Hand-over after the visit to the overhead-line group of a rural electricity utility.

They need a single-pole drop-out fuse cutout for pole-mounted transformers and spur lines. When the fuse link melts, the fuse holder must fall open by itself and hang as a break that a patrol can see from the ground. A lineman then lifts the holder down with a hook stick, fits a new link and closes it again from below.

**Volume:** 20,000 a year.

**Electrical:** 36 kV, 100 A continuous, 50 Hz, breaking 12.5 kA. Withstand to earth is 170 kV impulse and 70 kV power frequency. Creepage to the bracket at least 720 mm; open gap at least 320 mm in air.

**Fits:**
- NEMA B crossarm bracket, seat within 5 degrees of level, M12 or 1/2 inch bolt.
- IEEE C37.42 button-head links up to 100 A: 19 mm button, 12.7 mm bore. The link may carry no more than 45 N of steady pull, including while a lineman pulls on the holder.
- Bare copper or ACSR conductors, 4 to 14 mm across, on both terminals.
- Hook sticks with a 16 mm knob on a 9.5 mm shank. Hooked tools need eyes at least 25 mm clear.
- A portable load-break tool, which hangs on the top end.

**Handling:** opening pull between 50 and 200 N, closing push no more than 200 N. The top end and the holder must each take a 200 N pull. Complete cutout no more than 7 kg, because it is carried up the pole.

**Environment:** outdoors, -40 to 45 °C, with sun, rain and ice, and years without attention.

**Our works:** we make line hardware. Assembly is by hand with jigs, and we have no furnace for age-hardening, so such work goes out.

The designer's answer:

The hard part of this brief is one small sequence. A link that may carry only 45 N has to hold a holder shut against a firm contact, then let it go without fail after years outdoors. I settle the insulator first, because it sets the distances, and then work on that sequence.

**Holding 36 kV off the bracket**

Porcelain is the familiar choice. A solid post with a 70 mm trunk, 548 mm long, weighs about 5 kg before it has sheds or metalwork, which leaves 2 kg for everything else. I take a pultruded glass-epoxy rod instead, 31.8 mm across and 532 mm long, at about 0.85 kg. Three forged, galvanised fittings are crimped on it, and silicone is injected over rod and fittings so that water has no joint to follow.

Each half carries nine sheds, alternately 132 and 112 mm across on a 42 mm trunk. Their faces alone give 5 × 90 + 4 × 70 = 730 mm of creepage; with trunk and bosses it passes 900 mm. The sheds are 2.5 mm thick at the rim and slope 6 degrees on top. At 3 mm and 9 degrees they would take 270 cm³ more silicone, or 0.4 kg, and the cutout would weigh 7.3 kg.

The middle fitting ends in a tang, 40 × 10 mm, bent 17 degrees. On a level bracket seat the insulator then leans outward, and the holder's weight lies well outside its pivot. A 200 N pull at the ring acts about 400 mm from the tang's hole. That is 81 N m on a net section of 26 × 10 mm, or about 190 MPa, so the tang is C45. The end arms are S355, 36 × 8 mm.

**Making the holder let go**

A rigid holder on a plain hinge, held by the top contact, would stay there after the link melts. The holder must get shorter. I therefore hinge the tube's bottom ferrule to a trunnion, and the trunnion's pivots to the hinge. The toggle pin lies 12 mm outside the line from cap to pivot, so the top contact's thrust always tries to fold it. With the tube upright, the full 51 degree fold lowers the pin 25 mm. The top contact follows only 6 mm, so the cap comes free.

The simplest restraint is the link's tail itself, pulled straight down the tube, 28 mm from the toggle pin. With 110 N of thrust it would carry 110 × 12 / 28 = 47 N: over the limit before anyone touches the ring. So I put a sprung flipper between them. The tail holds the flipper, and the flipper's fingers hold a catch on the ferrule. The catch's face is inclined and acts on a lever of 27 mm about the toggle pin, so it pushes with 110 × 12 / 27 = 49 N, but only 4.5 mm off the flipper's pin. The tail turns under the flipper towards its stud, which leaves it a net lever of about 25 mm, so that is about 9 N. The torsion spring adds most of the rest. I estimate 22 to 29 N at rest and 40 N with 200 N on the ring. When the link melts, the flipper also draws the tail 20 mm down the tube.

**Top contact**

The cap has a dome of 16 mm radius that snaps into a socket in a copper strip. If the strip were its own spring, 110 N at 85 mm from the arm's end would put 1,280 MPa into a 30 × 1.21 mm section, far more than a copper alloy of high conductivity stands. A stainless coil spring does that work: 12 mm of compression at about 9 N/mm gives 110 N. The strip, silvered CuCr1Zr, only has to carry current, catch the cap and flex. It is formed soft and sent out for ageing.

A galvanised hood takes the spring's reaction and keeps ice off. Below it, a bent rod hook guides the top ferrule to within 2 mm and gives the load-break tool its anchorage. A bumper on the ferrule, 3 mm clear when shut, meets the hook's support if the holder is slammed.

**Hinge and lower contact**

Current could pass through the pivots, but they must sit loosely in open pockets (14 mm in 14.3) so that the holder lifts out. I keep current out of them. Wedges on the trunnion press between four silvered beryllium copper fingers, backed by stainless leaves, at about 60 N a side. The fingers' fork is bolted directly to a tinned copper strip that runs to the lower clamp, so rivets and hinge carry none of it. The wedges slope 22 degrees, so the fingers squeeze them out; this offsets friction up to tan 22° = 0.40 just when the toggle must fold.

The tube vents at the bottom only, which sends the blast away from the supply end but kicks the holder upward. Lobes on the trunnion run behind shoulders in the hinge and hold it down until the holder is nearly hanging. If it swings past plumb, a nose on the bottom ferrule lands on the lower strap's foot.

**The tube**

The bore is the link's 12.7 mm. A liner that gives off gas in the arc fills it out to 17 mm, inside a wound glass-epoxy tube of 25.4 mm, 510 mm long. Bronze ferrules are cemented on and pinned.

**How 20,000 a year are made**

The volume pays for dies. Hood, straps, support and copper strips are stamped, with bolt holes kept clear of bends. Hinge, trunnion, ferrules and clamps have lugs, grooves and eyes at many angles, so they are investment cast in CuAl10; pin holes and threads are cut afterwards. The fittings are drop forged with 5 degrees of draft, and the cap is turned. The housing's mould closes round the crimped core. Bolts, nuts, washers, pins, the hinge's rivets, cable stud and link are bought. M10 serves every bolted joint within the cutout.

**Assembly**

1. Crimp the fittings on the rod in a jig and mould the housing.
2. Rivet fork and backing leaves into the hinge. Bolt it under the lower arm with strip and strap, then fit the clamp.
3. Weld the hook to its support. Join strip, spring and hood with the guide rivet. Bolt all this and the upper strap to the upper arm, lined up with a gauge holder, and fit the clamp.
4. Cement the ferrules on the lined tube, drill through both and pin. Add trunnion, flipper and its spring, stud, link and cap.
5. Lower the holder into the hinge as it hangs, and swing it shut.

A wire ties the toggle in transit, and one loose M10 × 35 bolt is packed with the cutout.

**Check against the brief**

- Creepage 720 mm: met, over 900 mm.
- Open gap 320 mm: met, about 445 mm from the hook down to the lower arm bolt.
- 170 kV impulse and 70 kV to earth: to be tested. This is a weak spot. The hook and the ends of the arm bolts stand only about 265 to 270 mm from the tang in a straight line, a little more round the sheds. IEC 60071-2 pairs 170 kV with 320 mm, and 270 mm with only 145 kV, so I expect a miss. Each half of the insulator has to grow by about 60 mm before release. The link's tail in the shut tube passes about 150 mm from the earthed middle sleeve, with tube, air and silicone between; what these withstand together has to be worked out too.
- 100 A continuous: to be tested for temperature rise. The contact strip carries 2.8 A/mm² at full width but 4.3 beside its bolt holes, and the fingers carry 4.0. The lengths are short, but hood and hinge shelter them from the wind; a piece that runs too hot has to be made thicker.
- Breaking 12.5 kA: to be tested, together with the recoil lock.
- Link pull 45 N: estimated at 40 N at most; to be tested. The margin is small.
- Opening pull 50 to 200 N: estimated at 75 N greased and 130 N dry; to be tested. Closing push 200 N: estimated at 150 N dry; to be tested.
- 200 N on the top end: met by the sums for the bent and forged pieces. The hook support is the most stressed, at 300 MPa. In S355 it would have only 355 / 300 = 1.18 on yield, and a lineman pulls on this piece through a live tool. It is therefore S500MC, which gives 500 / 300 = 1.67 at the same size and mass; bending and welding have to be tried out in this harder steel. The S235 hook has less in hand: 200 N on one prong, 75 mm from the weld, gives 177 MPa, or 235 / 177 = 1.33. The hook's weld and the crimps are to be tested.
- 200 N on the holder: about 190 MPa in the tang by the sum above; the complete holder is to be tested.
- Eyes 25 mm: met, 34 mm in the pull ring and 26 mm in the lifting eye. A keyhole 18 mm wide with an 11 mm slot takes the stick's knob and shank.
- Load-break tool: hook and pull ring are there for it, but the fit has to be tried with the utility's own tool.
- Link seat and bore: met, 12.7 mm bore and a 22 mm cap thread round the 19 mm button.
- Conductors 4 to 14 mm: met, in two grooves that cover 4 to 14.3 mm.
- Bracket bolt: met, 13.5 mm hole. On seats within 5 degrees of level the insulator leans 12 to 22 degrees; drop-out is to be tested at both ends.
- -40 to 45 °C and weather: to be tested, above all drop-out under ice.
- Mass 7 kg: not assured, at 6.82 kg for the pieces and 0.12 kg for the rope of the link's tail, 6.94 kg in all. The bronze and steel at the two ends account for much of it, but they take the 200 N pulls and the recoil at 12.5 kA, so I save on the sheds instead. The margin is under 1%, which castings, silicone and zinc can use up, and finished cutouts have to be weighed. The longer insulator adds 0.19 kg in its rod alone, so the bronze pieces have to get lighter.
- 20,000 a year: the dies and moulds suit it, but cycle times for the housing's mould and the hand assembly have yet to be worked out.

There is no lock on the open cutout. To secure an outage, the lineman takes the holder away.

design.py (build123d, millimetres) builds the pieces and their assembly, and ends with product, the parts list, where each made piece names the folder of its shop programs. Its other words: bodies: what moves as one, the first standing still; joins: how the copies of a body hold; joints: a tree, each at 0 in the pose drawn; after: joints that move first; holds_by: the pair that keeps a setting, or hand, or load; stops: copies that meet at the end of a range; followers: pushed along until they touch; springs: their two ends; cables: drawn only; order: each copy with the way it comes from, and how far; show: about six seconds of the product at work; stands: false if it is held, hung or bolted down; mounted: what a wall, door or bench holds; comes_out: pulls right out; beside: lies by the product; tube: a soft hose that may be pinched shut; bends: pressed aside as the other moves; in_place: wound, tied or threaded where it sits; limbs: a latch, tab or flap that bends as part of its piece; yearly: how many are made in a year; spec: the ratings, loads, sizes and flows of such a product; turn: leaves its place by turning; tools: tool points with their payload; harnesses: wires and cables with their ends, holds and runs, cut to length. Part 1 of 2:

FILE: design.py
"""Outdoor drop-out fuse cutout, 36 kV 100 A, on a silicone composite insulator."""

from functools import cache
from math import atan2, cos, degrees, radians, sin, sqrt, tan

from build123d import *


def step(start, length, angle):
    """The point that lies a length from start, at an angle from +x."""
    return start[0] + length * cos(radians(angle)), start[1] + length * sin(radians(angle))


# Pairs are (x, z) in the side view; a third number is the corner's radius.
TILT, CENTRE_HEIGHT = 12.5, 357.4
CAST_EDGE, CAST_FILLET, SEAT_FILLET = 0.8, 1.5, 0.5

# Insulator, from its middle
HOUSING_L, TRUNK_D, BOSS_D, END_BOSS_L, MID_BOSS_L, BOSS_R = 548, 42, 55, 40, 48, 2.5
SHED_D, SHEDS, SHED_SPAN, SHED_STARTS = (132, 112), 9, 185, (-227, 32.5)
SHED_RIM, SHED_SLOPE, SHED_UNDER, SHED_ROOT_R = 2.5, 6, 2, 3
COVER_L, COVER_W, COVER_T, COVER_R = 49, 47, 18, 4
SKIN_L, SKIN_T = 62, 1.5
CORE_D, CORE_L = 31.8, 532
SLEEVE_D, END_SLEEVE_L, MID_SLEEVE_L = 48, 32, 42
SLEEVE_BORE, SLEEVE_FLARE = 32, 1  # slides over the ground rod before it is crimped
BARREL_D, END_BARREL_L, MID_BARREL_L = 41, 21, 13  # parallel lands for the crimping dies
DRAFT, FORGED_FILLET, FORGED_EDGE = 5, 3, 2
ARM_Z, ARM_L, ARM_T, ARM_BOLT = 269, 90, 8, 74
ARM_W, ARM_CORNER = 36, 5
TANG_KNEE, TANG_L, TANG_T, TANG_ANGLE, TANG_R = (78, 0), 70, 10, 17, 20
TANG_W = 40
TANG_HOLE, TANG_HOLE_END, TANG_END_R = 13.5, 20, 25  # for the M12 or 1/2 inch bolt of a NEMA B bracket

# Fasteners
BOLT_D, BOLT_PITCH, BOLT_HOLE, BOLT_SQUARE = 10, 1.5, 11, 11
BOLT_HEAD_D, BOLT_HEAD_H, BOLT_NECK, ARM_BOLT_L, CLAMP_BOLT_L = 20, 5, 4, 35, 40
NUT_AF, NUT_H, NUT_FLANGE_D, NUT_FLANGE_T = 15, 10, 21.8, 1.5
WASHER_D, WASHER_BORE, WASHER_T, WASHER_SPLIT = 18.1, 10.2, 2.2, 0.5
CONICAL_D, CONICAL_BORE, CONICAL_T = 23, 10.5, 2.5
HEX_AF, HEX_H, HEX_NUT_H, HEX_L, HEX_AT = 16, 6.4, 8.4, 35, (17, -30)
PIN_D, PIN_SEAT, EYE_HOLE, PIN_HOLE, FLIPPER_PIN_L = 5.98, 6, 6.1, 6.2, 60
KNURL_D, KNURL_L = 6.08, 4.5  # the mean of a straight knurl with crests of 6.2
SPRING_PIN_D, SPRING_PIN_L, SPRING_PIN_WALL, SPRING_PIN_SLOT = 3, 24, 0.6, 0.4
RIVET_D, RIVET_GRIP, RIVET_HOLE, RIVET_ROOM = 3, 4.5, 3.1, 3.5

# Fuse holder, from its pivot
PIVOT_AT, LEAN = (-145.5, -310), 1.4
TUBE_X, TUBE_Z, TUBE_D, TUBE_L = -43, 8, 25.4, 510
LINER_D, BORE_D, BOND = 17, 12.7, 0.1  # IEEE C37.42 bore for 100 A
FERRULE_D, CROSS_PIN_X, PIN_BOSS_D = 32, 12.5, 9
TOP_FERRULE_Z, TOP_FERRULE_L, TOP_PIN_Z, SHOULDER_R = 485, 38, 15, 2
SOCKET_L = TUBE_Z + TUBE_L - TOP_FERRULE_Z
NECK_L, RELIEF_D, RELIEF_L = 16, 19.5, 5
THREAD_D, THREAD_PITCH, THREAD_CHAMFER = 22, 1.5, 1
RING_AT, RING_D, RING_T = (-52.5, 1), 40, 6
WEB, WEB_T = [(-14, 1), (-14, 36), (-38, 15), (-32.5, 1)], 4
WEB_RIB_W, WEB_RIB_T = 5.5, 3
BUMPER, BUMPER_D = (18.2, 25.5), 7  # meets the hook support after 3 of overtravel, with the cap still in its socket
CAP_Z = TOP_FERRULE_Z + TOP_FERRULE_L + RELIEF_L
CAP_D, CAP_BARREL, CAP_CHAMFER, CAP_EDGE, CROWN_D = 28, 17, 2.5, 1, 21  # the barrel has a fine knurl
CAP_H, DOME_R, TIP_R, CAP_AF, FLATS_Z = 29, 16, 3, 18, 18
DOME_Z = CAP_H - sqrt(DOME_R**2 - TIP_R**2)
CAP_RELIEF_D, CAP_RELIEF_L = 22.4, 3
BUTTON_D, BUTTON_T = 19, 2  # IEEE C37.42 button-head link
SHEATH_D, SHEATH_L, CRIMP_D, CRIMP_L = 11, 130, 8.5, 15
TAIL_D, TAIL_FLAT, TAIL_L = 7, 5, 494  # the rope flattens under the nut
CAP_DEPTH = NECK_L - RELIEF_L + BUTTON_T
LOW_FERRULE_Z, LOW_FERRULE_L, LOW_PIN_Z = 14, 32, 35
TOGGLE, EAR_R, FORK_W, FORK_GAP = (-15, 37), 7.5, 24, 14.6
EAR_BOSS_D, EAR_W, TOGGLE_HEAD = 12, 26, (8, 1.5)
FORK_ROOT = TUBE_X + FERRULE_D / 2
STOP_X = -13  # the toggle's stop face
LATCH_AT, LATCH_ANGLE = (-10.5, 5.8), 74  # the tooth's tip; its face pushes 4.5 off the flipper pin, so it spares the link yet frees itself dry
CATCH = [(FORK_ROOT, 16), (-15, 16, 2), (*step(LATCH_AT, 6.5, LATCH_ANGLE), 1), LATCH_AT, (-6.3, LATCH_AT[1], 1), (-4, 10, 2), (-4, 16, 2), (-6, 18, 1),
         (STOP_X, 18), (STOP_X, 25), (-18.5, 25, 1), (-18.5, 22, 1), (FORK_ROOT, 22)]
NOSE, NOSE_W = [(-56, 36), (-58, 36), (-62.5, 46, 1.5), (-56, 46)], 12  # lands on the lower strap's foot when the holder overswings

# Trunnion, from the pivot
PIVOT_D, HUB_D = 14, 20
LOBE_R, LOBE_W, LOBE_ARC = 12, 45, (-115, 100)  # lobes lock the pivots in their pockets until the holder hangs open
BODY_W, CAVITY_W, CAM_W, EYE_W, EYE_Z, EYE_TAPER = 23, 20, 33, 14, 25.5, (-6.5, -1)
STUD_AT, STUD_ANGLE, STUD_L, STUD_IN, PAD_L = (35, 7.5), 30, 35, 13, 13
STUD_TAP, STUD_DRILL, DRILL_POINT = 15, 18, 118
PAD = [(STUD_AT[0] + s * PAD_L * cos(radians(STUD_ANGLE)), STUD_AT[1] + s * PAD_L * sin(radians(STUD_ANGLE)), 1) for s in (-1, 1)]
COIL_D, COIL_WIRE, COIL_PITCH, COIL_TURNS, COIL_LEGS, COIL_PRELOAD = 13, 1.5, 1.85, 6, (12, 14), 20
ARBOR_D, ARBOR_L = 10, 15  # carries the torsion spring
HEEL = 7  # the flipper's heel stops on the trunnion
SPRING_WALL = (COIL_D + COIL_WIRE) / 2
ROOF = [(STOP_X, 19), (-5, 19, 2), (0.5, 13.5, 2), (SPRING_WALL, 13.5, 1), (SPRING_WALL, HEEL), (19, HEEL, 2), *PAD]
BODY = [*ROOF, (38, 29, 8), (30, 47.5, 10), (-5, 47, 15), (-15.5, 53.5, 1), (-18, 43), (-18, 31), (STOP_X, 27, 2)]
WINDOW = [(-7, 43.5, 4), (-6.5, 25, 6), (1.5, 17.5, 6), (16, 17.5, 6), (24, 31, 6), (24, 44, 4)]  # the lifting eye, 26 inside
KEYHOLE_X, KEYHOLE_D, KEYHOLE_L, KEYHOLE_W = 6.5, 18, 8, 11  # takes a hook stick's 16 knob on its 9.5 shank
GUSSET, GUSSET_W = [(0, 0), (-9, 3), ROOF[0], (STOP_X, 24.5, 2), (-7, 24.5, 2), (3, 15)], 27  # lies behind the hinge's horn
CAM = [(0, 0), (-8, 9, 2), (0, 17, 15), (35.5, 17, 2), (36, 9.5, 2), (31, HEEL), (15.5, HEEL), (10, 0)]
WEDGE_X, WEDGE_TOP = 16, 16.5  # the cams' tails are wedges, on which the lower contact bears
WEDGE_ANGLE = 22  # the leaves squeeze the wedges out, which offsets their friction at drop-out
HANGING, SWING = 160, 193  # the holder hangs plumb and free, and meets its stop only when it overswings
FOLD, RELEASE, FLIP = 51, (17.5, 18.5), 90
TAKE_UP, PULL_OUT = (20, 33), 60  # tail drawn by the flipper, and by the time the cap is free; then it falls

# Flipper, from the pivot
FLIPPER_T, FLIPPER_W, FLIPPER_R, FLIPPER_Z = 1.52, 19, 2.3, -14
TONGUE_ROOT, TONGUE_W = -23, 11
TROUGH_L, TROUGH_SIDE, TROUGH_ANGLE = 6, 4.5, 55  # the tongue's end is a trough for the tail
TONGUE = [(TONGUE_ROOT, FLIPPER_Z + FLIPPER_T / 2), (-28, FLIPPER_Z + FLIPPER_T / 2, 12), (-36.5, -8)]
FINGER_TIP = step(LATCH_AT, 4.4, LATCH_ANGLE)  # the cheeks end in fingers that latch the catch
FLIPPER_CHEEK = [(HEEL, HEEL, HEEL), (-3, HEEL, 5), (-6.2, 4, 1), (*step(LATCH_AT, -1.9, LATCH_ANGLE), 1), (*FINGER_TIP, 0.8), (-14, FINGER_TIP[1], 2),
                 (-16, 3, 3), (-16, -7, 3), (TONGUE_ROOT, -7, 2)]
TAIL = [(TUBE_X, 200), (TUBE_X, 20), (-42.5, -6), (-34, -16), (-20, -18.5), (5, -18.5)]  # the link's tail, under the flipper
TIE_D, TIE_LEG = 0.9, [(-60.4, 3, 40), (-59.8, 7, 40), (-53, 13.5, 36), (TUBE_X, 16.8, 25), (-10, 11, -12)]  # as (x, y, z)
TIE_TWIST = [(-46.5, -16.6, 26.5), (-41, -17, 19)]

# Lower contact: a fork whose tail lies on the lower strip, so that no current passes the rivets, backup leaves or hinge
LEAF_T, LEAF_W, LEAF_R, LEAF_X, LEAF_CORNER = 0.76, 18, 2.4, 26.5, 2
LEAF_KNEE, LEAF_SLANT, LEAF_L, LEAF_LIP, BACKUP_L = 26.3, 25, 25.5, 5, 24.5
LEAF_PRELOAD = 3.5  # degrees that contact and backup leaves are bent further than they sit: 1.9 of travel and 60 N a side
SLIT_W, SLIT_FROM = 1.5, 9  # two fingers a side share the fault current
FLANGE_L, FLANGE_END, THROAT_X, CONTACT_END = 9, 55, 35, 82
RIVET_Y, RIVET_PITCH = 17.5, 9

# Hinge, from the pivot
HINGE_W, HINGE_WALL, HINGE_TAIL_W, HINGE_GAP, SEAT_PLAY = 64, 5, 48, 26, 0.4
HINGE_TOP, LEDGE_X, TAPER_X = 43, 15.5, 57
LEDGE_Z, SEAT_X, KEY_X = 38, 54, 63  # from KEY_X on the walls key the contact, strip and strap
SEAT_Z = LEDGE_Z - LEAF_T
HINGE_END = 81
POCKET_D = PIVOT_D + 0.3
HINGE = [(LEDGE_X, HINGE_TOP, 1), (12, 1.7, 8), (5, -5), (-5, 5), (-2.5, 8, 1), (-3.5, 12.5, 3), (-8.3, 17.5, 4), (-9.5, 32, 2), (-14, 32, 2),
         (-14.5, -20.5, 3), (1.5, -24, 3), (47, 19), (50, 22.5, 4), (65, 26.5), (HINGE_END, SEAT_Z, 1), (HINGE_END - 2, HINGE_TOP, 2)]
RIB, RIB_W, RIB_H = [(4, -12), (50, 32)], 3.5, 1.5
LOCK_X, LOCK_Z, LOCK_GAP = LOBE_R + 0.5, 6, 36  # shoulders behind the lobes take the recoil
LOCK = [(LOCK_X, LOCK_Z), (LOCK_X, -3, 1), (16.5, -3, 1), (18, LOCK_Z)]
BOLSTER_GAP, CHEEK_GAP = 46, HINGE_W - 2 * HINGE_WALL  # bolsters thicken the lower cheeks and funnel the lobes
BOLSTER = [(-CHEEK_GAP / 2, -26), (-BOLSTER_GAP / 2, -26), (-BOLSTER_GAP / 2, LOCK_Z), (-CHEEK_GAP / 2, 16)]  # as (y, z)

# Top contact and terminals, from the arm bolts
STRAP_T, STRAP_R, STRAP_CORNER = 4.76, 6.8, 3
STRAP_W, CONTACT_W = 40, 30
COPPER_T, COPPER_R = 1.21, 10.5
HOOD_T, HOOD_H, HOOD_R, HOOD_FRONT, HOOD_BACK, HOOD_CORNER = 2.28, 33, 2.8, -132, 23, 9
HOOD_W, HOOD_NOTCH_L, HOOD_NOTCH_W = 42, 7, 31
HOOD_TOP = COPPER_T + HOOD_T
UPRIGHT_X, UPRIGHT_TOP, UPPER_FOOT, UPPER_CLAMP_Z = 24.5, 63, -32, 47
LOWER_KNEE, LOWER_SLANT, LOWER_DROP, LOWER_CLAMP, LOWER_LAP, LOWER_FOOT = 20.5, 6, 57.5, 36.5, -15, -5
FOOT_SLOT_W, FOOT_SLOT_UP, FOOT_SLOT_OUT = 6, 8, 11
SUPPORT_W, SUPPORT_END_W, SUPPORT_TAPER = 36.5, 17.5, (11, 22)  # keyed between the hood's sides, and narrow inside the hook
SUPPORT = [(16, -ARM_T - STRAP_T / 2), (-29, -ARM_T - STRAP_T / 2, 10), (-74, -41, 10), (-78.5, -71)]
HOOK_D, HOOK_WELD, HOOK_RADII = 9.525, 5, (12, 17)
HOOK = [(0, 20, 0), (-74, 26, -9), (-59, 43, 23)]  # one leg as (x, y, z) from the weld
SOCKET_D, SOCKET_H, DIMPLE_D, DIMPLE_H, GUIDE_HOLE = 10, 3, 11.5, 4, 6.5
RAMP_X, RAMP_L, RAMP_ANGLE = -116, 14, 22  # the cap lifts the strip on this ramp
SPRING_D, SPRING_WIRE, SPRING_COILS, SPRING_FREE = 26, 2.5, 3, 35
GUIDE_HEAD_D, GUIDE_HEAD_T, GUIDE_D = 8, 1.5, 4
FOLLOW, FOLLOW_ANGLE = 6, 3.9  # how far the strip follows the sinking cap
TENON_D, TENON_HOLE, STAKE_D, STAKE_T, FLEX_X = 3, 3.1, 5, 0.7, -17
JAW_L, BASE_T, KEEPER_T, KEEPER_H, KEEPER_BOSS = 32, 5.5, 5, 9.5, (26, 19)
LUG_L, LUG_T, LUG_BACK, LUG_FRONT, LUG_PLAY = 11, 3.5, 2.5, 9, 0.3
CLAW_L, CLAW_PLAY = 4, 1  # the keeper's claws straddle the lugs
GROOVES = (-11, 4.3, 1.7, 1.7), (12.6, 7.2, 3.5, 4.5)  # (y, radius, depth in base, in keeper) for conductors 4 to 8.5 and 8.5 to 14.3 across
KEEPER_HOLE = (11.5, 13)  # it flares, so that the keeper rocks onto a single conductor


def slope(start, end):
    return degrees(atan2(end[1] - start[1], end[0] - start[0]))


def spot(point, y=0):
    return Pos(point[0], y, point[1])


# Frames, within the insulator's
TOP = Pos(-ARM_BOLT, 0, ARM_Z)
PIVOT = spot(PIVOT_AT)
LOW = Pos(-ARM_BOLT, 0, PIVOT_AT[1] + SEAT_Z - LEAF_T)
SEAT_BOLT_X = -ARM_BOLT - PIVOT_AT[0]
HOLDER = PIVOT * Rot(0, LEAN, 0)
STUD = spot(STUD_AT) * Rot(0, 180 - STUD_ANGLE, 0)
TANG_SEAT = spot(step(TANG_KNEE, TANG_L - TANG_HOLE_END, -TANG_ANGLE)) * Rot(0, TANG_ANGLE, 0)

# The socket's rim rests on the cap's dome, 30 degrees off its axis
DOME = (TOP.inverse() * HOLDER * Pos(TUBE_X, 0, CAP_Z + DOME_Z)).position
SOCKET_X, SOCKET_Z = DOME.X, DOME.Z + sqrt(DOME_R**2 - (SOCKET_D / 2 + SOCKET_H) ** 2)
SPRING_L = -SOCKET_Z
GUIDE_Z = SOCKET_Z + SOCKET_H + COPPER_T
GUIDE_L = HOOD_TOP - DIMPLE_H + FOLLOW - GUIDE_Z

# Middle lines of the bent strips, with inside radii
COPPER_X = UPRIGHT_X + (STRAP_T + COPPER_T) / 2
RAMP_FOOT = (RAMP_X, SOCKET_Z + COPPER_T / 2)
CONTACT = [(COPPER_X, UPRIGHT_TOP), (COPPER_X, COPPER_T / 2, COPPER_R), (-22, COPPER_T / 2, COPPER_R),
           (-82, RAMP_FOOT[1], COPPER_R), (*RAMP_FOOT, COPPER_R), (*step(RAMP_FOOT, RAMP_L, 180 - RAMP_ANGLE), COPPER_R), (-139, -8)]
UPPER_STRAP = [(UPPER_FOOT, HOOD_TOP + STRAP_T / 2), (UPRIGHT_X, HOOD_TOP + STRAP_T / 2, STRAP_R), (UPRIGHT_X, UPRIGHT_TOP)]
DOWN = -90 - LOWER_SLANT
STRAP_KNEE = (LOWER_KNEE, -COPPER_T - STRAP_T / 2)
STRAP_HEEL = step(STRAP_KNEE, LOWER_DROP, DOWN)
LOWER_STRAP = [(LOWER_LAP, STRAP_KNEE[1]), (*STRAP_KNEE, STRAP_R), (*STRAP_HEEL, STRAP_R), (LOWER_FOOT, STRAP_HEEL[1])]
FOOT_SLOT = [step(STRAP_HEEL, -FOOT_SLOT_UP, DOWN), STRAP_HEEL, step(STRAP_HEEL, FOOT_SLOT_OUT, 180)]
STRIP_KNEE = (LOWER_KNEE + (STRAP_T + COPPER_T) / 2 * tan(radians(-DOWN / 2)), -COPPER_T / 2)
LOWER_STRIP = [(LOWER_LAP, STRIP_KNEE[1]), (*STRIP_KNEE, STRAP_R + STRAP_T), step(STRIP_KNEE, LOWER_CLAMP + JAW_L / 2, DOWN)]
LEAF_WAY = -90 - LEAF_SLANT  # the leaves' paths are (y, z) from the pivot
CONTACT_KNEE = (LEAF_KNEE, SEAT_Z - LEAF_T / 2, LEAF_R)
CONTACT_TIP = step(CONTACT_KNEE, LEAF_L, LEAF_WAY)
LOWER_CONTACT = [(0, CONTACT_KNEE[1]), CONTACT_KNEE, (*CONTACT_TIP, LEAF_R), step(CONTACT_TIP, LEAF_LIP, LEAF_SLANT - 90)]
FLANGE = [*LOWER_CONTACT[:2], step(CONTACT_KNEE, FLANGE_L, LEAF_WAY)]
BACKUP_KNEE = (LEAF_KNEE + LEAF_T * tan(radians(-LEAF_WAY / 2)), LEDGE_Z - LEAF_T / 2, LEAF_R + LEAF_T)
BACKUP = [(HINGE_GAP / 2, BACKUP_KNEE[1]), BACKUP_KNEE, step(BACKUP_KNEE, BACKUP_L, LEAF_WAY)]
SLIT_END = step(CONTACT_KNEE, SLIT_FROM, LEAF_WAY)
HOOK_PATH, TIE = ([*reversed(leg), *[(x, -y, z) for x, y, z in leg]] for leg in (HOOK, TIE_LEG))

# Clamp frames: z along the bolt, from under its head
UPPER_CLAMP = Pos(UPRIGHT_X - STRAP_T / 2, 0, UPPER_CLAMP_Z) * Rot(0, 90, 0)
LOWER_BOLT = step(STRAP_KNEE, LOWER_CLAMP, DOWN)
LOW_CLAMP = spot(LOWER_BOLT) * Rot(0, -DOWN, 0) * Pos(0, 0, -STRAP_T / 2)
SUPPORT_ANGLE = slope(SUPPORT[3], SUPPORT[2])
HOOK_AT = step(step(SUPPORT[3], HOOK_WELD, SUPPORT_ANGLE), (STRAP_T + HOOK_D) / 2, SUPPORT_ANGLE - 90)
LEG_DROP = 25  # the torsion spring's leg slopes down to the flipper's floor
COIL_ANGLE = 360 * COIL_TURNS + 90 - LEG_DROP

UP, HANG = (Align.CENTER, Align.CENTER, Align.MIN), (Align.CENTER, Align.CENTER, Align.MAX)


def outline(points):
    """A face through the points, rounded where a point has a radius."""
    with BuildSketch(mode=Mode.PRIVATE) as face:
        with BuildLine():
            Polyline([p[:2] for p in points], close=True)
        make_face()
        for radius in sorted({p[2] for p in points if p[2:]}):
            corners = [Vector(p[:2]) for p in points if radius in p[2:]]
            fillet([v for v in face.vertices() if Vector(v) in corners], radius)
    return face.sketch


def band(path, thickness):
    """The edge view of a strip that is bent along a middle line."""
    ways = [(Vector(b[:2]) - Vector(a[:2])).normalized() for a, b in zip(path, path[1:])]
    sides = {1: [], -1: []}
    for point, before, after in zip(path, [ways[0], *ways], [*ways, ways[-1]]):
        mitre = Vector(0, 0, 1).cross(before + after) / (1 + before.dot(after))
        for side, edge in sides.items():
            corner = Vector(point[:2]) + mitre * side * thickness / 2
            outer = before.cross(after).Z * side < 0
            edge.append((corner.X, corner.Y, *[r + thickness * outer for r in point[2:]]))
    return outline(sides[-1] + sides[1][::-1])


def channel(width, web, rim, thickness, radius):
    """The middle line (y, z) of a channel, from the heights of its web's middle and of its rims."""
    y = (width - thickness) / 2
    return [(-y, rim), (-y, web, radius), (y, web, radius), (y, rim)]


def blend(builder, radius, *points):
    """Rounds the edges that lie nearest to the points."""
    fillet([builder.edges().sort_by_distance(point)[0] for point in points], radius)


def both_sides(half):
    return half + [(x, -y, *r) for x, y, *r in reversed(half)]


def whole(half):
    """A symmetric line, from its right half."""
    return [(-y, *rest) for y, *rest in reversed(half)] + half


HOOD = channel(HOOD_W, HOOD_TOP - HOOD_T / 2, HOOD_TOP - HOOD_H, HOOD_T, HOOD_R)
FLIPPER = channel(FLIPPER_W, FLIPPER_Z + FLIPPER_T / 2, FINGER_TIP[1], FLIPPER_T, FLIPPER_R)
TROUGH_KNEE = (TONGUE_W / 2 + (FLIPPER_R + FLIPPER_T / 2) * tan(radians(TROUGH_ANGLE / 2)), 0, FLIPPER_R)
TROUGH = whole([TROUGH_KNEE, step(TROUGH_KNEE, TROUGH_SIDE, -TROUGH_ANGLE)])


def strip(path, thickness, width, corner=STRAP_CORNER):
    """A bent strip with rounded ends."""
    with BuildPart(mode=Mode.PRIVATE) as part:
        with BuildSketch(Plane.XZ):
            add(band(path, thickness))
        extrude(amount=width / 2, both=True)
        ends = [Vector(p[0], y, p[1]) for p in (path[0], path[-1]) for y in (-width / 2, width / 2)]
        fillet([e for e in part.edges() if any((e.center() - end).length < 0.01 for end in ends)], corner)
    return part.part


@cache
def make_core():
    with BuildPart() as core:
        Cylinder(CORE_D / 2, CORE_L)
    return core.part


def barrel_cut(length):
    """What is cut from a sleeve whose end lies at z = 0: the draft outside, and the flare of its mouth."""
    with BuildPart(mode=Mode.PRIVATE) as cut:
        Cylinder(SLEEVE_D / 2, length, align=HANG)
        Hole(BARREL_D / 2)
        Cone(SLEEVE_BORE / 2, SLEEVE_BORE / 2 + SLEEVE_FLARE, SLEEVE_FLARE, align=HANG)
    return cut.part


@cache
def make_end_fitting(machined=True):
    with BuildPart() as fitting:
        with BuildSketch():
            add(outline(both_sides([(0, ARM_W / 2), (-ARM_L, ARM_W / 2, ARM_CORNER)])))
        extrude(amount=-ARM_T, taper=DRAFT)
        with BuildSketch():
            Circle(SLEEVE_D / 2)
        extrude(amount=-END_SLEEVE_L, taper=DRAFT)
        blend(fitting, FORGED_FILLET, (-SLEEVE_D / 2, 0, -ARM_T))
        fillet(fitting.edges().sort_by(Axis.Z)[0], FORGED_EDGE)
        if machined:
            with Locations((0, 0, CORE_L / 2 - ARM_Z)):
                Cylinder(SLEEVE_BORE / 2, END_SLEEVE_L, align=HANG, mode=Mode.SUBTRACT)
            add(Rot(180, 0, 0) * Pos(0, 0, END_SLEEVE_L) * barrel_cut(END_BARREL_L), mode=Mode.SUBTRACT)
            with Locations((-ARM_BOLT, 0)):
                Hole(BOLT_HOLE / 2)
    return fitting.part


@cache
def make_centre_fitting(machined=True):
    flat = TANG_W / 2 - TANG_T / 2 * tan(radians(DRAFT))
    with BuildPart() as beyond:  # the room beyond the tang's round end
        Box(TANG_W, 2 * TANG_W, TANG_T + 1, align=(Align.MIN, Align.CENTER, Align.CENTER))
        with BuildSketch(Plane(Pos(TANG_HOLE_END - TANG_END_R, 0) * Rot(0, 0, 180))):
            Circle(TANG_END_R)
        extrude(amount=TANG_T, both=True, taper=TANG_ANGLE + DRAFT, mode=Mode.SUBTRACT)
    with BuildPart() as fitting:
        with BuildLine(Plane.XZ) as path:
            FilletPolyline((0, 0), TANG_KNEE, step(TANG_KNEE, TANG_L + 1, -TANG_ANGLE), radius=TANG_R)
        with BuildSketch(Plane.YZ):
            add(outline([(TANG_W / 2, 0), (flat, TANG_T / 2), (-flat, TANG_T / 2), (-TANG_W / 2, 0), (-flat, -TANG_T / 2), (flat, -TANG_T / 2)]))
        sweep(path=path.line)
        add(TANG_SEAT * beyond.part, mode=Mode.SUBTRACT)
        with BuildSketch(Plane(Rot(0, 0, 180))):
            Circle(SLEEVE_D / 2)
        extrude(amount=MID_SLEEVE_L / 2, both=True, taper=DRAFT)
        for side in (1, -1):
            blend(fitting, FORGED_FILLET, (SLEEVE_D / 2, 0, side * TANG_T / 2))
            fillet(fitting.edges().sort_by_distance((0, 0, side * MID_SLEEVE_L)).filter_by(GeomType.CIRCLE)[0], FORGED_EDGE)
        if machined:
            Hole(SLEEVE_BORE / 2)
            for turn in (0, 180):
                add(Rot(turn, 0, 0) * Pos(0, 0, MID_SLEEVE_L / 2) * barrel_cut(MID_BARREL_L), mode=Mode.SUBTRACT)
            with Locations(TANG_SEAT):
                Hole(TANG_HOLE / 2)
    return fitting.part


END_FITTINGS = [Pos(0, 0, ARM_Z), Pos(0, 0, -ARM_Z) * Rot(180, 0, 0)]


def housing_inserts():
    return [make_core(), make_centre_fitting(), *[place * make_end_fitting() for place in END_FITTINGS]]


def make_housing():
    inserts, trunk, end = housing_inserts(), TRUNK_D / 2, HOUSING_L / 2

    def sheds(start):
        points = []
        for k in range(SHEDS):
            rim, z = SHED_D[k % 2] / 2, start + k * SHED_SPAN / (SHEDS - 1) - SHED_RIM / 2
            points += [(trunk, z + (rim - trunk) * tan(radians(SHED_UNDER)), SHED_ROOT_R), (rim, z, 0.45 * SHED_RIM), (rim, z + SHED_RIM, 0.45 * SHED_RIM),
                       (trunk, z + SHED_RIM + (rim - trunk) * tan(radians(SHED_SLOPE)), SHED_ROOT_R)]
        return points

    with BuildPart() as housing:
        with BuildSketch(Plane.XZ):
            add(outline([(0, -end), (trunk, -end), *sheds(SHED_STARTS[0]), *sheds(SHED_STARTS[1]), (trunk, end), (0, end)]))
            for low, high in ((-end, END_BOSS_L - end), (-MID_BOSS_L / 2, MID_BOSS_L / 2), (end - END_BOSS_L, end)):
                add(outline([(0, low), (BOSS_D / 2, low, BOSS_R), (BOSS_D / 2, high, BOSS_R), (0, high)]))
        revolve(axis=Axis.Z)
        with BuildPart(mode=Mode.PRIVATE) as cover:
            Box(COVER_L, COVER_W, COVER_T)
            fillet(cover.edges(), COVER_R)
        arm = ARM_Z - ARM_T / 2
        with Locations((-COVER_L / 2, 0, arm), (COVER_L / 2, 0, 0), (-COVER_L / 2, 0, -arm)):
            add(cover.part)
        with BuildSketch(Plane.YZ):
            with Locations((0, -arm)):
                RectangleRounded(ARM_W + 2 * SKIN_T, ARM_T + 2 * SKIN_T, SKIN_T)
        extrude(amount=-SKIN_L)
        for insert in inserts:
            add(insert, mode=Mode.SUBTRACT)
        Cylinder(SLEEVE_BORE / 2 + SLEEVE_FLARE, MID_SLEEVE_L, mode=Mode.SUBTRACT)  # the crimps shut the rubber out of the sleeves
        with Locations(END_FITTINGS):
            Cylinder(SLEEVE_BORE / 2 + SLEEVE_FLARE, END_SLEEVE_L, align=HANG, mode=Mode.SUBTRACT)
    return housing.part


def make_hood():
    with BuildPart() as hood:
        with BuildSketch(Plane.YZ.offset(HOOD_FRONT)):
            add(band(HOOD, HOOD_T))
        extrude(amount=HOOD_BACK - HOOD_FRONT)
        fillet(hood.edges().filter_by(Axis.Y).group_by(Axis.Z)[0], HOOD_CORNER)
        with Locations((HOOD_BACK, 0)):  # the contact strip rises through this notch
            Box(2 * HOOD_NOTCH_L, HOOD_NOTCH_W, HOOD_H, mode=Mode.SUBTRACT)
        for z, mode in ((COPPER_T, Mode.ADD), (HOOD_TOP, Mode.SUBTRACT)):  # the boss that locates the spring
            with Locations((SOCKET_X, 0, z)):
                Cone(DIMPLE_D / 2, DIMPLE_D / 2 + DIMPLE_H, DIMPLE_H, align=HANG, mode=mode)
        with Locations((SOCKET_X, 0)):
            Hole(GUIDE_HOLE / 2)
        Hole(BOLT_HOLE / 2)
    return hood.part


def make_contact_strip():
    with BuildPart() as contact:
        add(strip(CONTACT, COPPER_T, CONTACT_W))
        for z, mode in ((SOCKET_Z + COPPER_T, Mode.ADD), (SOCKET_Z, Mode.SUBTRACT)):  # the socket for the cap
            with Locations((SOCKET_X, 0, z)):
                Cone(SOCKET_D / 2 + SOCKET_H, SOCKET_D / 2, SOCKET_H, align=UP, mode=mode)
        with Locations((SOCKET_X, 0)):
            Hole(TENON_HOLE / 2)
        with Locations(Pos(), UPPER_CLAMP):
            Hole(BOLT_HOLE / 2)
    return contact.part


def make_contact_spring():
    with BuildPart() as spring:
        Cylinder(SPRING_D / 2, SPRING_L, align=UP)
        Hole(SPRING_D / 2 - SPRING_WIRE)
    return spring.part


def make_guide_rivet():
    with BuildPart() as rivet:
        for d, z, length in ((STAKE_D, -COPPER_T - STAKE_T, STAKE_T), (TENON_D, -COPPER_T, COPPER_T), (GUIDE_D, 0, GUIDE_L), (GUIDE_HEAD_D, GUIDE_L, GUIDE_HEAD_T)):
            with Locations((0, 0, z)):
                Cylinder(d / 2, length, align=UP)
    return rivet.part


# The support's narrow end, as (along, across)
SUPPORT_END = [(SUPPORT_TAPER[1], SUPPORT_W / 2), (SUPPORT_TAPER[0], SUPPORT_END_W / 2, STRAP_CORNER), (0, SUPPORT_END_W / 2, STRAP_CORNER)]


def make_hook_support():
    with BuildPart() as support:
        add(strip(SUPPORT, STRAP_T, SUPPORT_W))
        with BuildSketch(Plane(spot(SUPPORT[3]) * Rot(0, -SUPPORT_ANGLE, 0))):
            Rectangle(2 * SUPPORT_TAPER[1], 2 * SUPPORT_W)
            add(outline(both_sides(SUPPORT_END)), mode=Mode.SUBTRACT)
        extrude(amount=STRAP_T, both=True, mode=Mode.SUBTRACT)
        Hole(BOLT_HOLE / 2)
    return support.part


def make_hook():
    with BuildPart() as hook:
        with BuildLine() as path:
            FilletPolyline(HOOK_PATH, radius=[*reversed(HOOK_RADII), *HOOK_RADII])
        with BuildSketch(Plane(HOOK_PATH[0], z_dir=Vector(HOOK_PATH[1]) - Vector(HOOK_PATH[0]))):
            Circle(HOOK_D / 2)
        sweep(path=path.wire())
    return hook.part


def terminal_strap(path, clamp):
    """A strap with square holes for the necks of its two carriage bolts."""
    with BuildPart(mode=Mode.PRIVATE) as strap:
        add(strip(path, STRAP_T, STRAP_W))
        with Locations(Pos(0, 0, path[0][1] - STRAP_T / 2), clamp):
            Box(BOLT_SQUARE, BOLT_SQUARE, STRAP_T, align=UP, mode=Mode.SUBTRACT)
    return strap.part


def make_upper_strap():
    return terminal_strap(UPPER_STRAP, UPPER_CLAMP)


def make_lower_strap():
    with BuildPart() as strap:
        add(terminal_strap(LOWER_STRAP, LOW_CLAMP))
        with BuildSketch(Plane.XZ):
            add(band(FOOT_SLOT, 2 * STRAP_T))
        extrude(amount=FOOT_SLOT_W / 2, both=True, mode=Mode.SUBTRACT)
    return strap.part


def make_lower_strip():
    with BuildPart() as copper:
        add(strip(LOWER_STRIP, COPPER_T, STRAP_W))
        with Locations(Pos(), LOW_CLAMP):
            Hole(BOLT_HOLE / 2)
    return copper.part


def make_clamp_base():
    with BuildPart() as base:
        with BuildSketch():
            RectangleRounded(JAW_L, STRAP_W + 2 * LUG_PLAY, STRAP_CORNER)
        extrude(amount=BASE_T)
        with BuildSketch(Plane.XY.offset(-LUG_BACK)):  # lugs key it to the strap and guide the keeper
            with GridLocations(0, STRAP_W + 2 * LUG_PLAY + LUG_T, 1, 2):
                Rectangle(LUG_L, LUG_T)
        extrude(amount=LUG_BACK + LUG_FRONT)
        blend(base, SEAT_FILLET, *both_sides([(0, STRAP_W / 2, z) for z in (0, BASE_T)]))
        for y, radius, depth, _ in GROOVES:
            with Locations((0, y, BASE_T + radius - depth)):
                Cylinder(radius, JAW_L, rotation=(0, 90, 0), mode=Mode.SUBTRACT)
        Hole(BOLT_HOLE / 2)
    return base.part


def make_clamp_keeper():
    foot, crown = (length / 2 for length in KEEPER_BOSS)
    side, inside, outside = STRAP_W / 2, STRAP_W / 2 + LUG_PLAY + CLAW_PLAY, STRAP_W / 2 + LUG_PLAY + LUG_T
    with BuildPart() as keeper:
        with BuildSketch(Plane.YZ.offset(JAW_L / 2)):
            add(outline([(side, 0), (inside, 0, SEAT_FILLET), (inside, -CLAW_L, CAST_EDGE), (outside, -CLAW_L, CAST_EDGE), (outside, KEEPER_T, CAST_EDGE), (side, KEEPER_T)]))
        extrude(amount=(LUG_L + CLAW_PLAY - JAW_L) / 2)
        mirror(about=Plane.YZ)
        mirror(about=Plane.XZ)
        with BuildSketch(Plane.XZ):
            add(outline(whole([(foot, 0), (foot, KEEPER_T, CAST_FILLET), (crown, KEEPER_H, CAST_FILLET)])))
        extrude(amount=side, both=True)
        for y, radius, _, depth in GROOVES:
            with Locations((0, y, depth - radius)):
                Cylinder(radius, JAW_L, rotation=(0, 90, 0), mode=Mode.SUBTRACT)
        Hole(KEEPER_HOLE[0] / 2)
        with Locations((0, 0, KEEPER_T)):
            Cone(KEEPER_HOLE[0] / 2, KEEPER_HOLE[1] / 2, KEEPER_H - KEEPER_T, align=UP, mode=Mode.SUBTRACT)
    return keeper.part


LEAVES = [Pos(LEAF_X, 0) * Rot(0, 0, turn) for turn in (0, 180)]
RIVETS = [leaf * Pos(side * RIVET_PITCH / 2, RIVET_Y, SEAT_Z - LEAF_T + RIVET_GRIP) for leaf in LEAVES for side in (1, -1)]


def make_hinge(machined=True):
    inside, key, recess = CHEEK_GAP / 2, STRAP_W / 2 + SEAT_PLAY, -ARM_Z - PIVOT_AT[1]
    with BuildPart() as hollow:
        with BuildSketch(Plane.XY.offset(SEAT_Z)):
            add(outline(both_sides([(SEAT_X, -inside), (TAPER_X, -inside, CAST_FILLET), (KEY_X, -key, CAST_FILLET), (HINGE_END, -key)])))
        extrude(amount=-SEAT_Z)
        fillet([e for e in hollow.edges().group_by(Axis.Z)[-1] if abs(e.center().Y) > 1], SEAT_FILLET)
        with BuildSketch(Plane.YZ):
            RectangleRounded(CHEEK_GAP, 2 * LEDGE_Z, CAST_FILLET)
        extrude(amount=SEAT_X, both=True)
        with BuildSketch(Plane.YZ.offset(SEAT_X)):
            add(outline(BOLSTER))
        extrude(amount=-HINGE_END, mode=Mode.SUBTRACT)
        with Locations((SEAT_X, 0, SEAT_Z)):
            Box(SEAT_X, HINGE_GAP, HINGE_W, align=(Align.MAX, Align.CENTER, Align.MIN))
        with Locations((SEAT_X, 0, recess)):  # keys it to the arm
            Box(HINGE_W, ARM_W + 2 * SEAT_PLAY, ARM_T, align=(Align.MIN, Align.CENTER, Align.MIN))
        with BuildSketch(Plane((LEAF_X, 0, RIVETS[0].position.Z))):  # sinks the rivets' heads, and drains inward
            RectangleRounded(RIVET_PITCH + 2 * RIVET_ROOM, 2 * (RIVET_Y + RIVET_ROOM), RIVET_ROOM)
        extrude(amount=HINGE_WALL)
    with BuildPart() as hinge:
        with BuildSketch(Plane.XZ):
            add(outline(HINGE))
        extrude(amount=HINGE_W / 2)
        fillet(hinge.edges().group_by(Axis.Y)[0], CAST_EDGE)
        with Locations(Rot(90, 0, 0)):
            Hole(POCKET_D / 2)
        with BuildSketch():
            add(outline(both_sides([(-HINGE_END, -HINGE_W / 2), (TAPER_X, -HINGE_W / 2), (HINGE_END, -HINGE_TAIL_W / 2)])))
        extrude(amount=HINGE_W, both=True, mode=Mode.INTERSECT)
        add(hollow.part, mode=Mode.SUBTRACT)
        blend(hinge, SEAT_FILLET, (TAPER_X, -ARM_W / 2, recess), (LEAF_X, -RIVET_Y - RIVET_ROOM, RIVETS[0].position.Z))
        with BuildSketch(Plane.XZ.offset(BOLSTER_GAP / 2)):
            add(outline(LOCK))
        extrude(amount=(LOCK_GAP - BOLSTER_GAP) / 2)
        with BuildSketch(Plane.XZ.offset(HINGE_W / 2)):
            SlotCenterPoint((Vector(RIB[0]) + Vector(RIB[1])) / 2, RIB[1], RIB_W)
        extrude(amount=RIB_H, taper=25)
        mirror(about=Plane.XZ)
        with Locations((SEAT_BOLT_X, 0)):
            Hole(BOLT_HOLE / 2)
        if machined:
            with Locations(RIVETS):
                Hole(RIVET_HOLE / 2, RIVET_GRIP)
    return hinge.part


def slit_leaf(path):
    """A leaf with two fingers and two rivet holes."""
    with BuildPart(mode=Mode.PRIVATE) as leaf:
        add(Rot(0, 0, 90) * strip(path, LEAF_T, LEAF_W, LEAF_CORNER))
        with BuildSketch(Plane(Pos(0, *SLIT_END) * Rot(LEAF_WAY, 0, 0))):
            SlotCenterPoint((0, LEAF_L / 2), (0, 0), SLIT_W)
        extrude(amount=LEAF_LIP, both=True, mode=Mode.SUBTRACT)
        with Locations((0, RIVET_Y, LEDGE_Z)), GridLocations(RIVET_PITCH, 0, 2, 1):
            Hole(RIVET_HOLE / 2, RIVET_GRIP)
    return leaf.part


def make_lower_contact():
    with BuildPart() as contact:
        add(LEAVES[0] * slit_leaf(LOWER_CONTACT))
        with BuildSketch(Plane.YZ.offset(FLANGE_END)):
            add(band(FLANGE, LEAF_T))
        extrude(amount=LEAF_X + LEAF_W / 2 - FLANGE_END)
        mirror(about=Plane.XZ)
        with BuildSketch(Plane.XY.offset(SEAT_Z)):
            add(outline(both_sides([(FLANGE_END, -STRAP_W / 2), (CONTACT_END, -STRAP_W / 2, STRAP_CORNER)])))
        extrude(amount=-LEAF_T)
        with BuildSketch():  # the trunnion swings through the throat
            SlotCenterPoint((0, 0), (THROAT_X, 0), HINGE_GAP)
            with Locations((SEAT_BOLT_X, 0)):
                Circle(BOLT_HOLE / 2)
        extrude(amount=LEDGE_Z, mode=Mode.SUBTRACT)
    return contact.part


def make_backup_leaf():
    return slit_leaf(BACKUP)


CROSS_PINS = [(-CROSS_PIN_X, LOW_PIN_Z - TUBE_Z), *[(side * CROSS_PIN_X, TOP_FERRULE_Z + TOP_PIN_Z - TUBE_Z) for side in (-1, 1)]]


def make_fuse_tube():
    with BuildPart() as tube:
        Cylinder(TUBE_D / 2, TUBE_L, align=UP)
        Hole(LINER_D / 2)
        with Locations([spot(pin) * Rot(90, 0, 0) for pin in CROSS_PINS]):
            Hole(SPRING_PIN_D / 2)
    return tube.part


def make_liner():
    with BuildPart() as liner:
        Cylinder(LINER_D / 2, TUBE_L, align=UP)
        Hole(BORE_D / 2)
    return liner.part


def make_top_ferrule(machined=True):
    with BuildPart() as ferrule:
        Cylinder(FERRULE_D / 2, TOP_FERRULE_L, align=UP)
        fillet(ferrule.edges().sort_by(Axis.Z)[-1], SHOULDER_R)
        with Locations((0, 0, TOP_FERRULE_L + NECK_L)):
            Cylinder(RELIEF_D / 2, NECK_L, align=HANG)
            Cylinder(THREAD_D / 2, NECK_L - RELIEF_L, align=HANG)
        chamfer(ferrule.edges().sort_by(Axis.Z)[-1], THREAD_CHAMFER)
        with BuildSketch(Plane.XZ):
            add(outline(WEB))
        extrude(amount=WEB_T / 2, both=True)
        with BuildSketch(Plane.XZ):
            add(band(WEB[1:3], WEB_RIB_T))
        extrude(amount=WEB_RIB_W / 2, both=True)
        with Locations(spot(RING_AT) * Rot(90, 0, 180)):
            Torus(RING_D / 2, RING_T / 2)
        with Locations(spot(BUMPER) * Rot(0, 90, 0)):
            Cylinder(BUMPER_D / 2, BUMPER_D, align=HANG)
        with Locations([Pos(side * CROSS_PIN_X, 0, TOP_PIN_Z) * Rot(90, 0, 0) for side in (-1, 1)]):
            Cylinder(PIN_BOSS_D / 2, SPRING_PIN_L)
            if machined:
                Hole(SPRING_PIN_D / 2)
        Cylinder(TUBE_D / 2 + BOND, SOCKET_L, align=UP, mode=Mode.SUBTRACT)
        if machined:
            Hole(BORE_D / 2)
    return ferrule.part


CROWN_Z = DOME_Z + sqrt(DOME_R**2 - (CROWN_D / 2) ** 2)


def make_cap():
    with BuildPart() as cap:
        Cylinder(CAP_D / 2, CAP_BARREL, align=UP)
        chamfer(cap.edges().sort_by(Axis.Z)[-1], CAP_CHAMFER)
        chamfer(cap.edges().sort_by(Axis.Z)[0], CAP_EDGE)
        with BuildSketch(Plane.XZ):
            with BuildLine():
                Polyline((TIP_R, CAP_H), (0, CAP_H), (0, CAP_BARREL), (CROWN_D / 2, CAP_BARREL), (CROWN_D / 2, CROWN_Z))
                RadiusArc((TIP_R, CAP_H), (CROWN_D / 2, CROWN_Z), DOME_R)
            make_face()
        revolve(axis=Axis.Z)
        with Locations((0, 0, FLATS_Z)), GridLocations(0, CAP_AF + CAP_D, 1, 2):
            Box(CAP_D, CAP_D, CAP_H, align=UP, mode=Mode.SUBTRACT)
        Cylinder(THREAD_D / 2, CAP_DEPTH, align=UP, mode=Mode.SUBTRACT)
        with Locations((0, 0, CAP_DEPTH)):
            Cylinder(CAP_RELIEF_D / 2, CAP_RELIEF_L, align=HANG, mode=Mode.SUBTRACT)
    return cap.part


def make_bottom_ferrule(machined=True):
    with BuildPart() as ferrule:
        with BuildSketch(Plane.XZ):
            SlotCenterPoint(((FORK_ROOT + TOGGLE[0]) / 2, TOGGLE[1]), TOGGLE, 2 * EAR_R)
        extrude(amount=FORK_W / 2, both=True)
        Box(4 * FERRULE_D, FORK_GAP, 4 * FERRULE_D, mode=Mode.SUBTRACT)
        with BuildSketch(Plane((TUBE_X, 0, LOW_FERRULE_Z))):
            Circle(FERRULE_D / 2)
            Rectangle(FERRULE_D / 2, FORK_W, align=(Align.MIN, Align.CENTER))
        extrude(amount=LOW_FERRULE_L)
        fillet(ferrule.edges().group_by(Axis.Z)[0] + ferrule.edges().group_by(Axis.Z)[-1], CAST_EDGE)
        with BuildSketch(Plane.XZ):
            add(outline(CATCH))
        extrude(amount=FLIPPER_W / 2, both=True)
        blend(ferrule, CAST_EDGE, *[(x, 0, z) for x, z in (CATCH[0], CATCH[-1])], *both_sides([(FORK_ROOT, FORK_GAP / 2, TOGGLE[1])]))
        with Locations([spot(TOGGLE, side * EAR_W / 2) * Rot(side * 90, 0, 0) for side in (-1, 1)]):
            Cylinder(EAR_BOSS_D / 2, (EAR_W - FORK_W) / 2, align=UP)
        with BuildSketch(Plane.XZ):
            add(outline(NOSE))
        extrude(amount=NOSE_W / 2, both=True)
        with Locations(Pos(TUBE_X - CROSS_PIN_X, 0, LOW_PIN_Z) * Rot(90, 0, 0)):
            Cylinder(PIN_BOSS_D / 2, SPRING_PIN_L)
            if machined:
                Hole(SPRING_PIN_D / 2)
        with Locations((TUBE_X, 0, LOW_FERRULE_Z)):
            Hole(TUBE_D / 2 + BOND)
        if machined:
            with Locations(spot(TOGGLE) * Rot(90, 0, 0)):
                Hole(PIN_SEAT / 2)
    return ferrule.part


def keyhole():
    with BuildSketch(mode=Mode.PRIVATE) as hole:
        Circle(KEYHOLE_D / 2)
        SlotCenterPoint((KEYHOLE_L / 2, 0), (KEYHOLE_L, 0), KEYHOLE_W)
    return hole.sketch

def make_trunnion(machined=True):
    reach, pilot = HINGE_END, (BOLT_D - BOLT_PITCH) / 2
    with BuildPart() as cam:
        for points, width in ((CAM, CAM_W), (GUSSET, GUSSET_W)):
            with BuildSketch(Plane.XZ.offset(CAVITY_W / 2)):
                add(outline(points))
            extrude(amount=(width - CAVITY_W) / 2)
        with BuildSketch(Plane.YZ.offset(WEDGE_X)):
            add(outline([(-CAM_W / 2, WEDGE_TOP), (-CAM_W / 2, 0), (WEDGE_TOP * tan(radians(WEDGE_ANGLE)) - CAM_W / 2, 0)]))
        extrude(amount=reach, mode=Mode.SUBTRACT)
    with BuildPart() as trunnion:
        with BuildSketch(Plane.XZ):
            add(outline(BODY))
            add(outline(WINDOW), mode=Mode.SUBTRACT)
            with Locations(TOGGLE):
                Circle(EAR_R)
        extrude(amount=BODY_W / 2)
        with BuildSketch(Plane.XY.offset(EYE_Z)):  # the eye is narrowed for the ferrule's fork
            add(outline([(-reach, -BODY_W / 2), (EYE_TAPER[1], -BODY_W / 2), (EYE_TAPER[0], -EYE_W / 2), (-reach, -EYE_W / 2)]))
        extrude(amount=reach, mode=Mode.SUBTRACT)
        add(cam.part)
        with BuildSketch(Plane.XZ.offset(CAVITY_W / 2)):
            with BuildLine():
                arc = CenterArc((0, 0), LOBE_R, LOBE_ARC[0], LOBE_ARC[1] - LOBE_ARC[0])
                Polyline(arc @ 1, (0, 0), arc @ 0)
            make_face()
        extrude(amount=(LOBE_W - CAVITY_W) / 2)
        fillet(trunnion.edges().filter_by(GeomType.CIRCLE).sort_by(Axis.Y)[0], CAST_EDGE)
        for d, width in ((HUB_D, CAM_W), (PIVOT_D, HINGE_W)):
            with BuildSketch(Plane.XZ.offset(CAVITY_W / 2)):
                Circle(d / 2)
            extrude(amount=(width - CAVITY_W) / 2)
        fillet(trunnion.edges().sort_by(Axis.Y)[0], CAST_EDGE)
        roots = ((PIVOT_D / 2, -LOBE_W / 2), (PIVOT_D / 2, -CAM_W / 2), (LOBE_R, -CAM_W / 2))
        fillet([e for e in trunnion.edges().filter_by(GeomType.CIRCLE) if (round(e.radius, 2), round(e.center().Y, 2)) in roots], SEAT_FILLET)
        mirror(about=Plane.XZ)
        with BuildSketch(Plane((KEYHOLE_X, 0, TOGGLE[1]))):
            add(keyhole())
        extrude(amount=KEYHOLE_D, mode=Mode.SUBTRACT)
        if machined:
            with Locations(Rot(90, 0, 0)):
                Hole(PIN_SEAT / 2)
            with Locations(spot(TOGGLE) * Rot(90, 0, 0)):
                Hole(EYE_HOLE / 2)
            with Locations(STUD):
                Hole(BOLT_D / 2, STUD_TAP)
                Hole(pilot, STUD_DRILL)
            with Locations(STUD * Pos(0, 0, -STUD_DRILL)):
                Cone(0, pilot, pilot / tan(radians(DRILL_POINT / 2)), align=HANG, mode=Mode.SUBTRACT)
    return trunnion.part


def make_flipper():
    with BuildPart() as flipper:
        with BuildSketch(Plane.YZ.offset(TONGUE_ROOT)):
            add(band(FLIPPER, FLIPPER_T))
        extrude(amount=HEEL - TONGUE_ROOT)
        with BuildSketch(Plane.XZ):
            add(outline([(HEEL, FLIPPER_Z), *FLIPPER_CHEEK, (TONGUE_ROOT, FLIPPER_Z)]))
            Circle(PIN_HOLE / 2, mode=Mode.SUBTRACT)
        extrude(amount=FLIPPER_W, both=True, mode=Mode.INTERSECT)
        with BuildSketch(Plane.XZ):
            add(band(TONGUE, FLIPPER_T))
        extrude(amount=TONGUE_W / 2, both=True)
        with BuildSketch(Plane(spot(TONGUE[2]) * Rot(0, -slope(TONGUE[2], TONGUE[1]), 0) * Plane.YZ.location)):
            add(band(TROUGH, FLIPPER_T))
        extrude(amount=TROUGH_L)
    return flipper.part


COIL_RISE = COIL_PITCH * COIL_ANGLE / 360
LEG_TIPS = [(COIL_D / 2, COIL_LEGS[0], -COIL_RISE / 2), (*step(step((0, 0), COIL_D / 2, -COIL_ANGLE), COIL_LEGS[1], -COIL_ANGLE - 90), COIL_RISE / 2)]


def make_flipper_spring():
    with BuildPart() as spring:
        with BuildLine():
            coil = Helix(COIL_PITCH, COIL_RISE, COIL_D / 2, center=(0, 0, -COIL_RISE / 2), lefthand=True)
        ends = [Plane(coil @ end, z_dir=Vector(tip) - coil @ end) for end, tip in enumerate(LEG_TIPS)]
        with BuildSketch(ends[0]):
            Circle(COIL_WIRE / 2)
        sweep(is_frenet=True)
        for end, leg in zip(ends, COIL_LEGS):
            with BuildSketch(end):
                Circle(COIL_WIRE / 2)
            extrude(amount=leg)
    return spring.part


def make_arbor():
    with BuildPart() as arbor:
        Cylinder(ARBOR_D / 2, ARBOR_L)
        Hole(PIN_HOLE / 2)
    return arbor.part


def make_fuse_link():
    with BuildPart() as link:
        Cylinder(BUTTON_D / 2, BUTTON_T, align=UP)
        Cylinder(SHEATH_D / 2, SHEATH_L, align=HANG)
        with Locations((0, 0, -SHEATH_L)):
            Cylinder(CRIMP_D / 2 + BOND, CRIMP_L, align=UP, mode=Mode.SUBTRACT)
    return link.part


def make_rod(d, length, align=UP):
    with BuildPart() as rod:
        Cylinder(d / 2, length, align=align)
        chamfer(rod.edges().filter_by(GeomType.CIRCLE), 0.06 * d)
    return rod.part


def round_head(d, height):
    radius = (d**2 / 4 + height**2) / (2 * height)
    with BuildPart(mode=Mode.PRIVATE) as head:
        with Locations((0, 0, height - radius)):
            Sphere(radius)
        split(bisect_by=Plane.XY)
    return head.part


def make_knurled_pin(length, head=None):
    with BuildPart() as pin:
        add(make_rod(PIN_D, length))
        with Locations((0, 0, length)):
            add(make_rod(KNURL_D, KNURL_L, HANG))
            if head:
                add(round_head(*head))
    return pin.part


def make_tail_turn():
    with BuildPart() as turn:
        Cylinder(BOLT_HOLE / 2 + TAIL_D, TAIL_FLAT, align=UP)
        Hole(BOLT_HOLE / 2)
        fillet(turn.edges().filter_by(GeomType.CIRCLE), TAIL_FLAT / 3)
    return turn.part


def make_carriage_bolt(length):
    with BuildPart() as bolt:
        add(round_head(BOLT_HEAD_D, BOLT_HEAD_H))
        Box(BOLT_D, BOLT_D, BOLT_NECK, align=HANG)
        Cylinder(BOLT_D / 2 - BOLT_PITCH / 3, 2 * BOLT_NECK, align=HANG)
        with Locations((0, 0, -length)):
            add(make_rod(BOLT_D, length - 2 * BOLT_NECK))
    return bolt.part


def make_hex_bolt():
    with BuildPart() as bolt:
        with BuildSketch():
            RegularPolygon(HEX_AF / 2, 6, major_radius=False)
        extrude(amount=HEX_H)
        Cone(HEX_AF / 2 + HEX_H * sqrt(3), HEX_AF / 2, HEX_H, align=UP, mode=Mode.INTERSECT)
        add(make_rod(BOLT_D, HEX_L, HANG))
    return bolt.part


def make_flange_nut():
    with BuildPart() as nut:
        with BuildSketch():
            RegularPolygon(NUT_AF / 2, 6, major_radius=False)
        extrude(amount=NUT_H)
        Cone(0.475 * NUT_AF + NUT_H * sqrt(3), 0.475 * NUT_AF, NUT_H, align=UP, mode=Mode.INTERSECT)
        Cylinder(NUT_FLANGE_D / 2, NUT_FLANGE_T, align=UP)
        with Locations((0, 0, NUT_FLANGE_T)):
            Cone(NUT_FLANGE_D / 2, 0.475 * NUT_AF, NUT_FLANGE_T, align=UP)
        Hole(BOLT_D / 2)
    return nut.part


def make_hex_nut():
    with BuildPart() as nut:
        with BuildSketch():
            RegularPolygon(HEX_AF / 2, 6, major_radius=False)
        extrude(amount=HEX_NUT_H)
        Cone(0.475 * HEX_AF + HEX_NUT_H * sqrt(3), 0.475 * HEX_AF, HEX_NUT_H, align=UP, mode=Mode.INTERSECT)
        Hole(BOLT_D / 2)
    return nut.part


def make_conical_washer():
    with BuildPart() as washer:  # pressed flat by its nut
        Cylinder(CONICAL_D / 2, CONICAL_T, align=UP)
        Hole(CONICAL_BORE / 2)
    return washer.part


def make_spring_washer():
    with BuildPart() as washer:
        Cylinder(WASHER_D / 2, WASHER_T, align=UP)
        Hole(WASHER_BORE / 2)
        with Locations(Pos(WASHER_D / 2, 0, WASHER_T / 2) * Rot(30, 0, 0)):
            Box(WASHER_D / 2, WASHER_SPLIT, 4 * WASHER_T, mode=Mode.SUBTRACT)
    return washer.part


def make_spring_pin():
    with BuildPart() as pin:
        Cylinder(SPRING_PIN_D / 2, SPRING_PIN_L)
        Hole(SPRING_PIN_D / 2 - SPRING_PIN_WALL)
        with Locations((0, SPRING_PIN_D / 2)):
            Box(SPRING_PIN_SLOT, SPRING_PIN_D, SPRING_PIN_L, mode=Mode.SUBTRACT)
    return pin.part
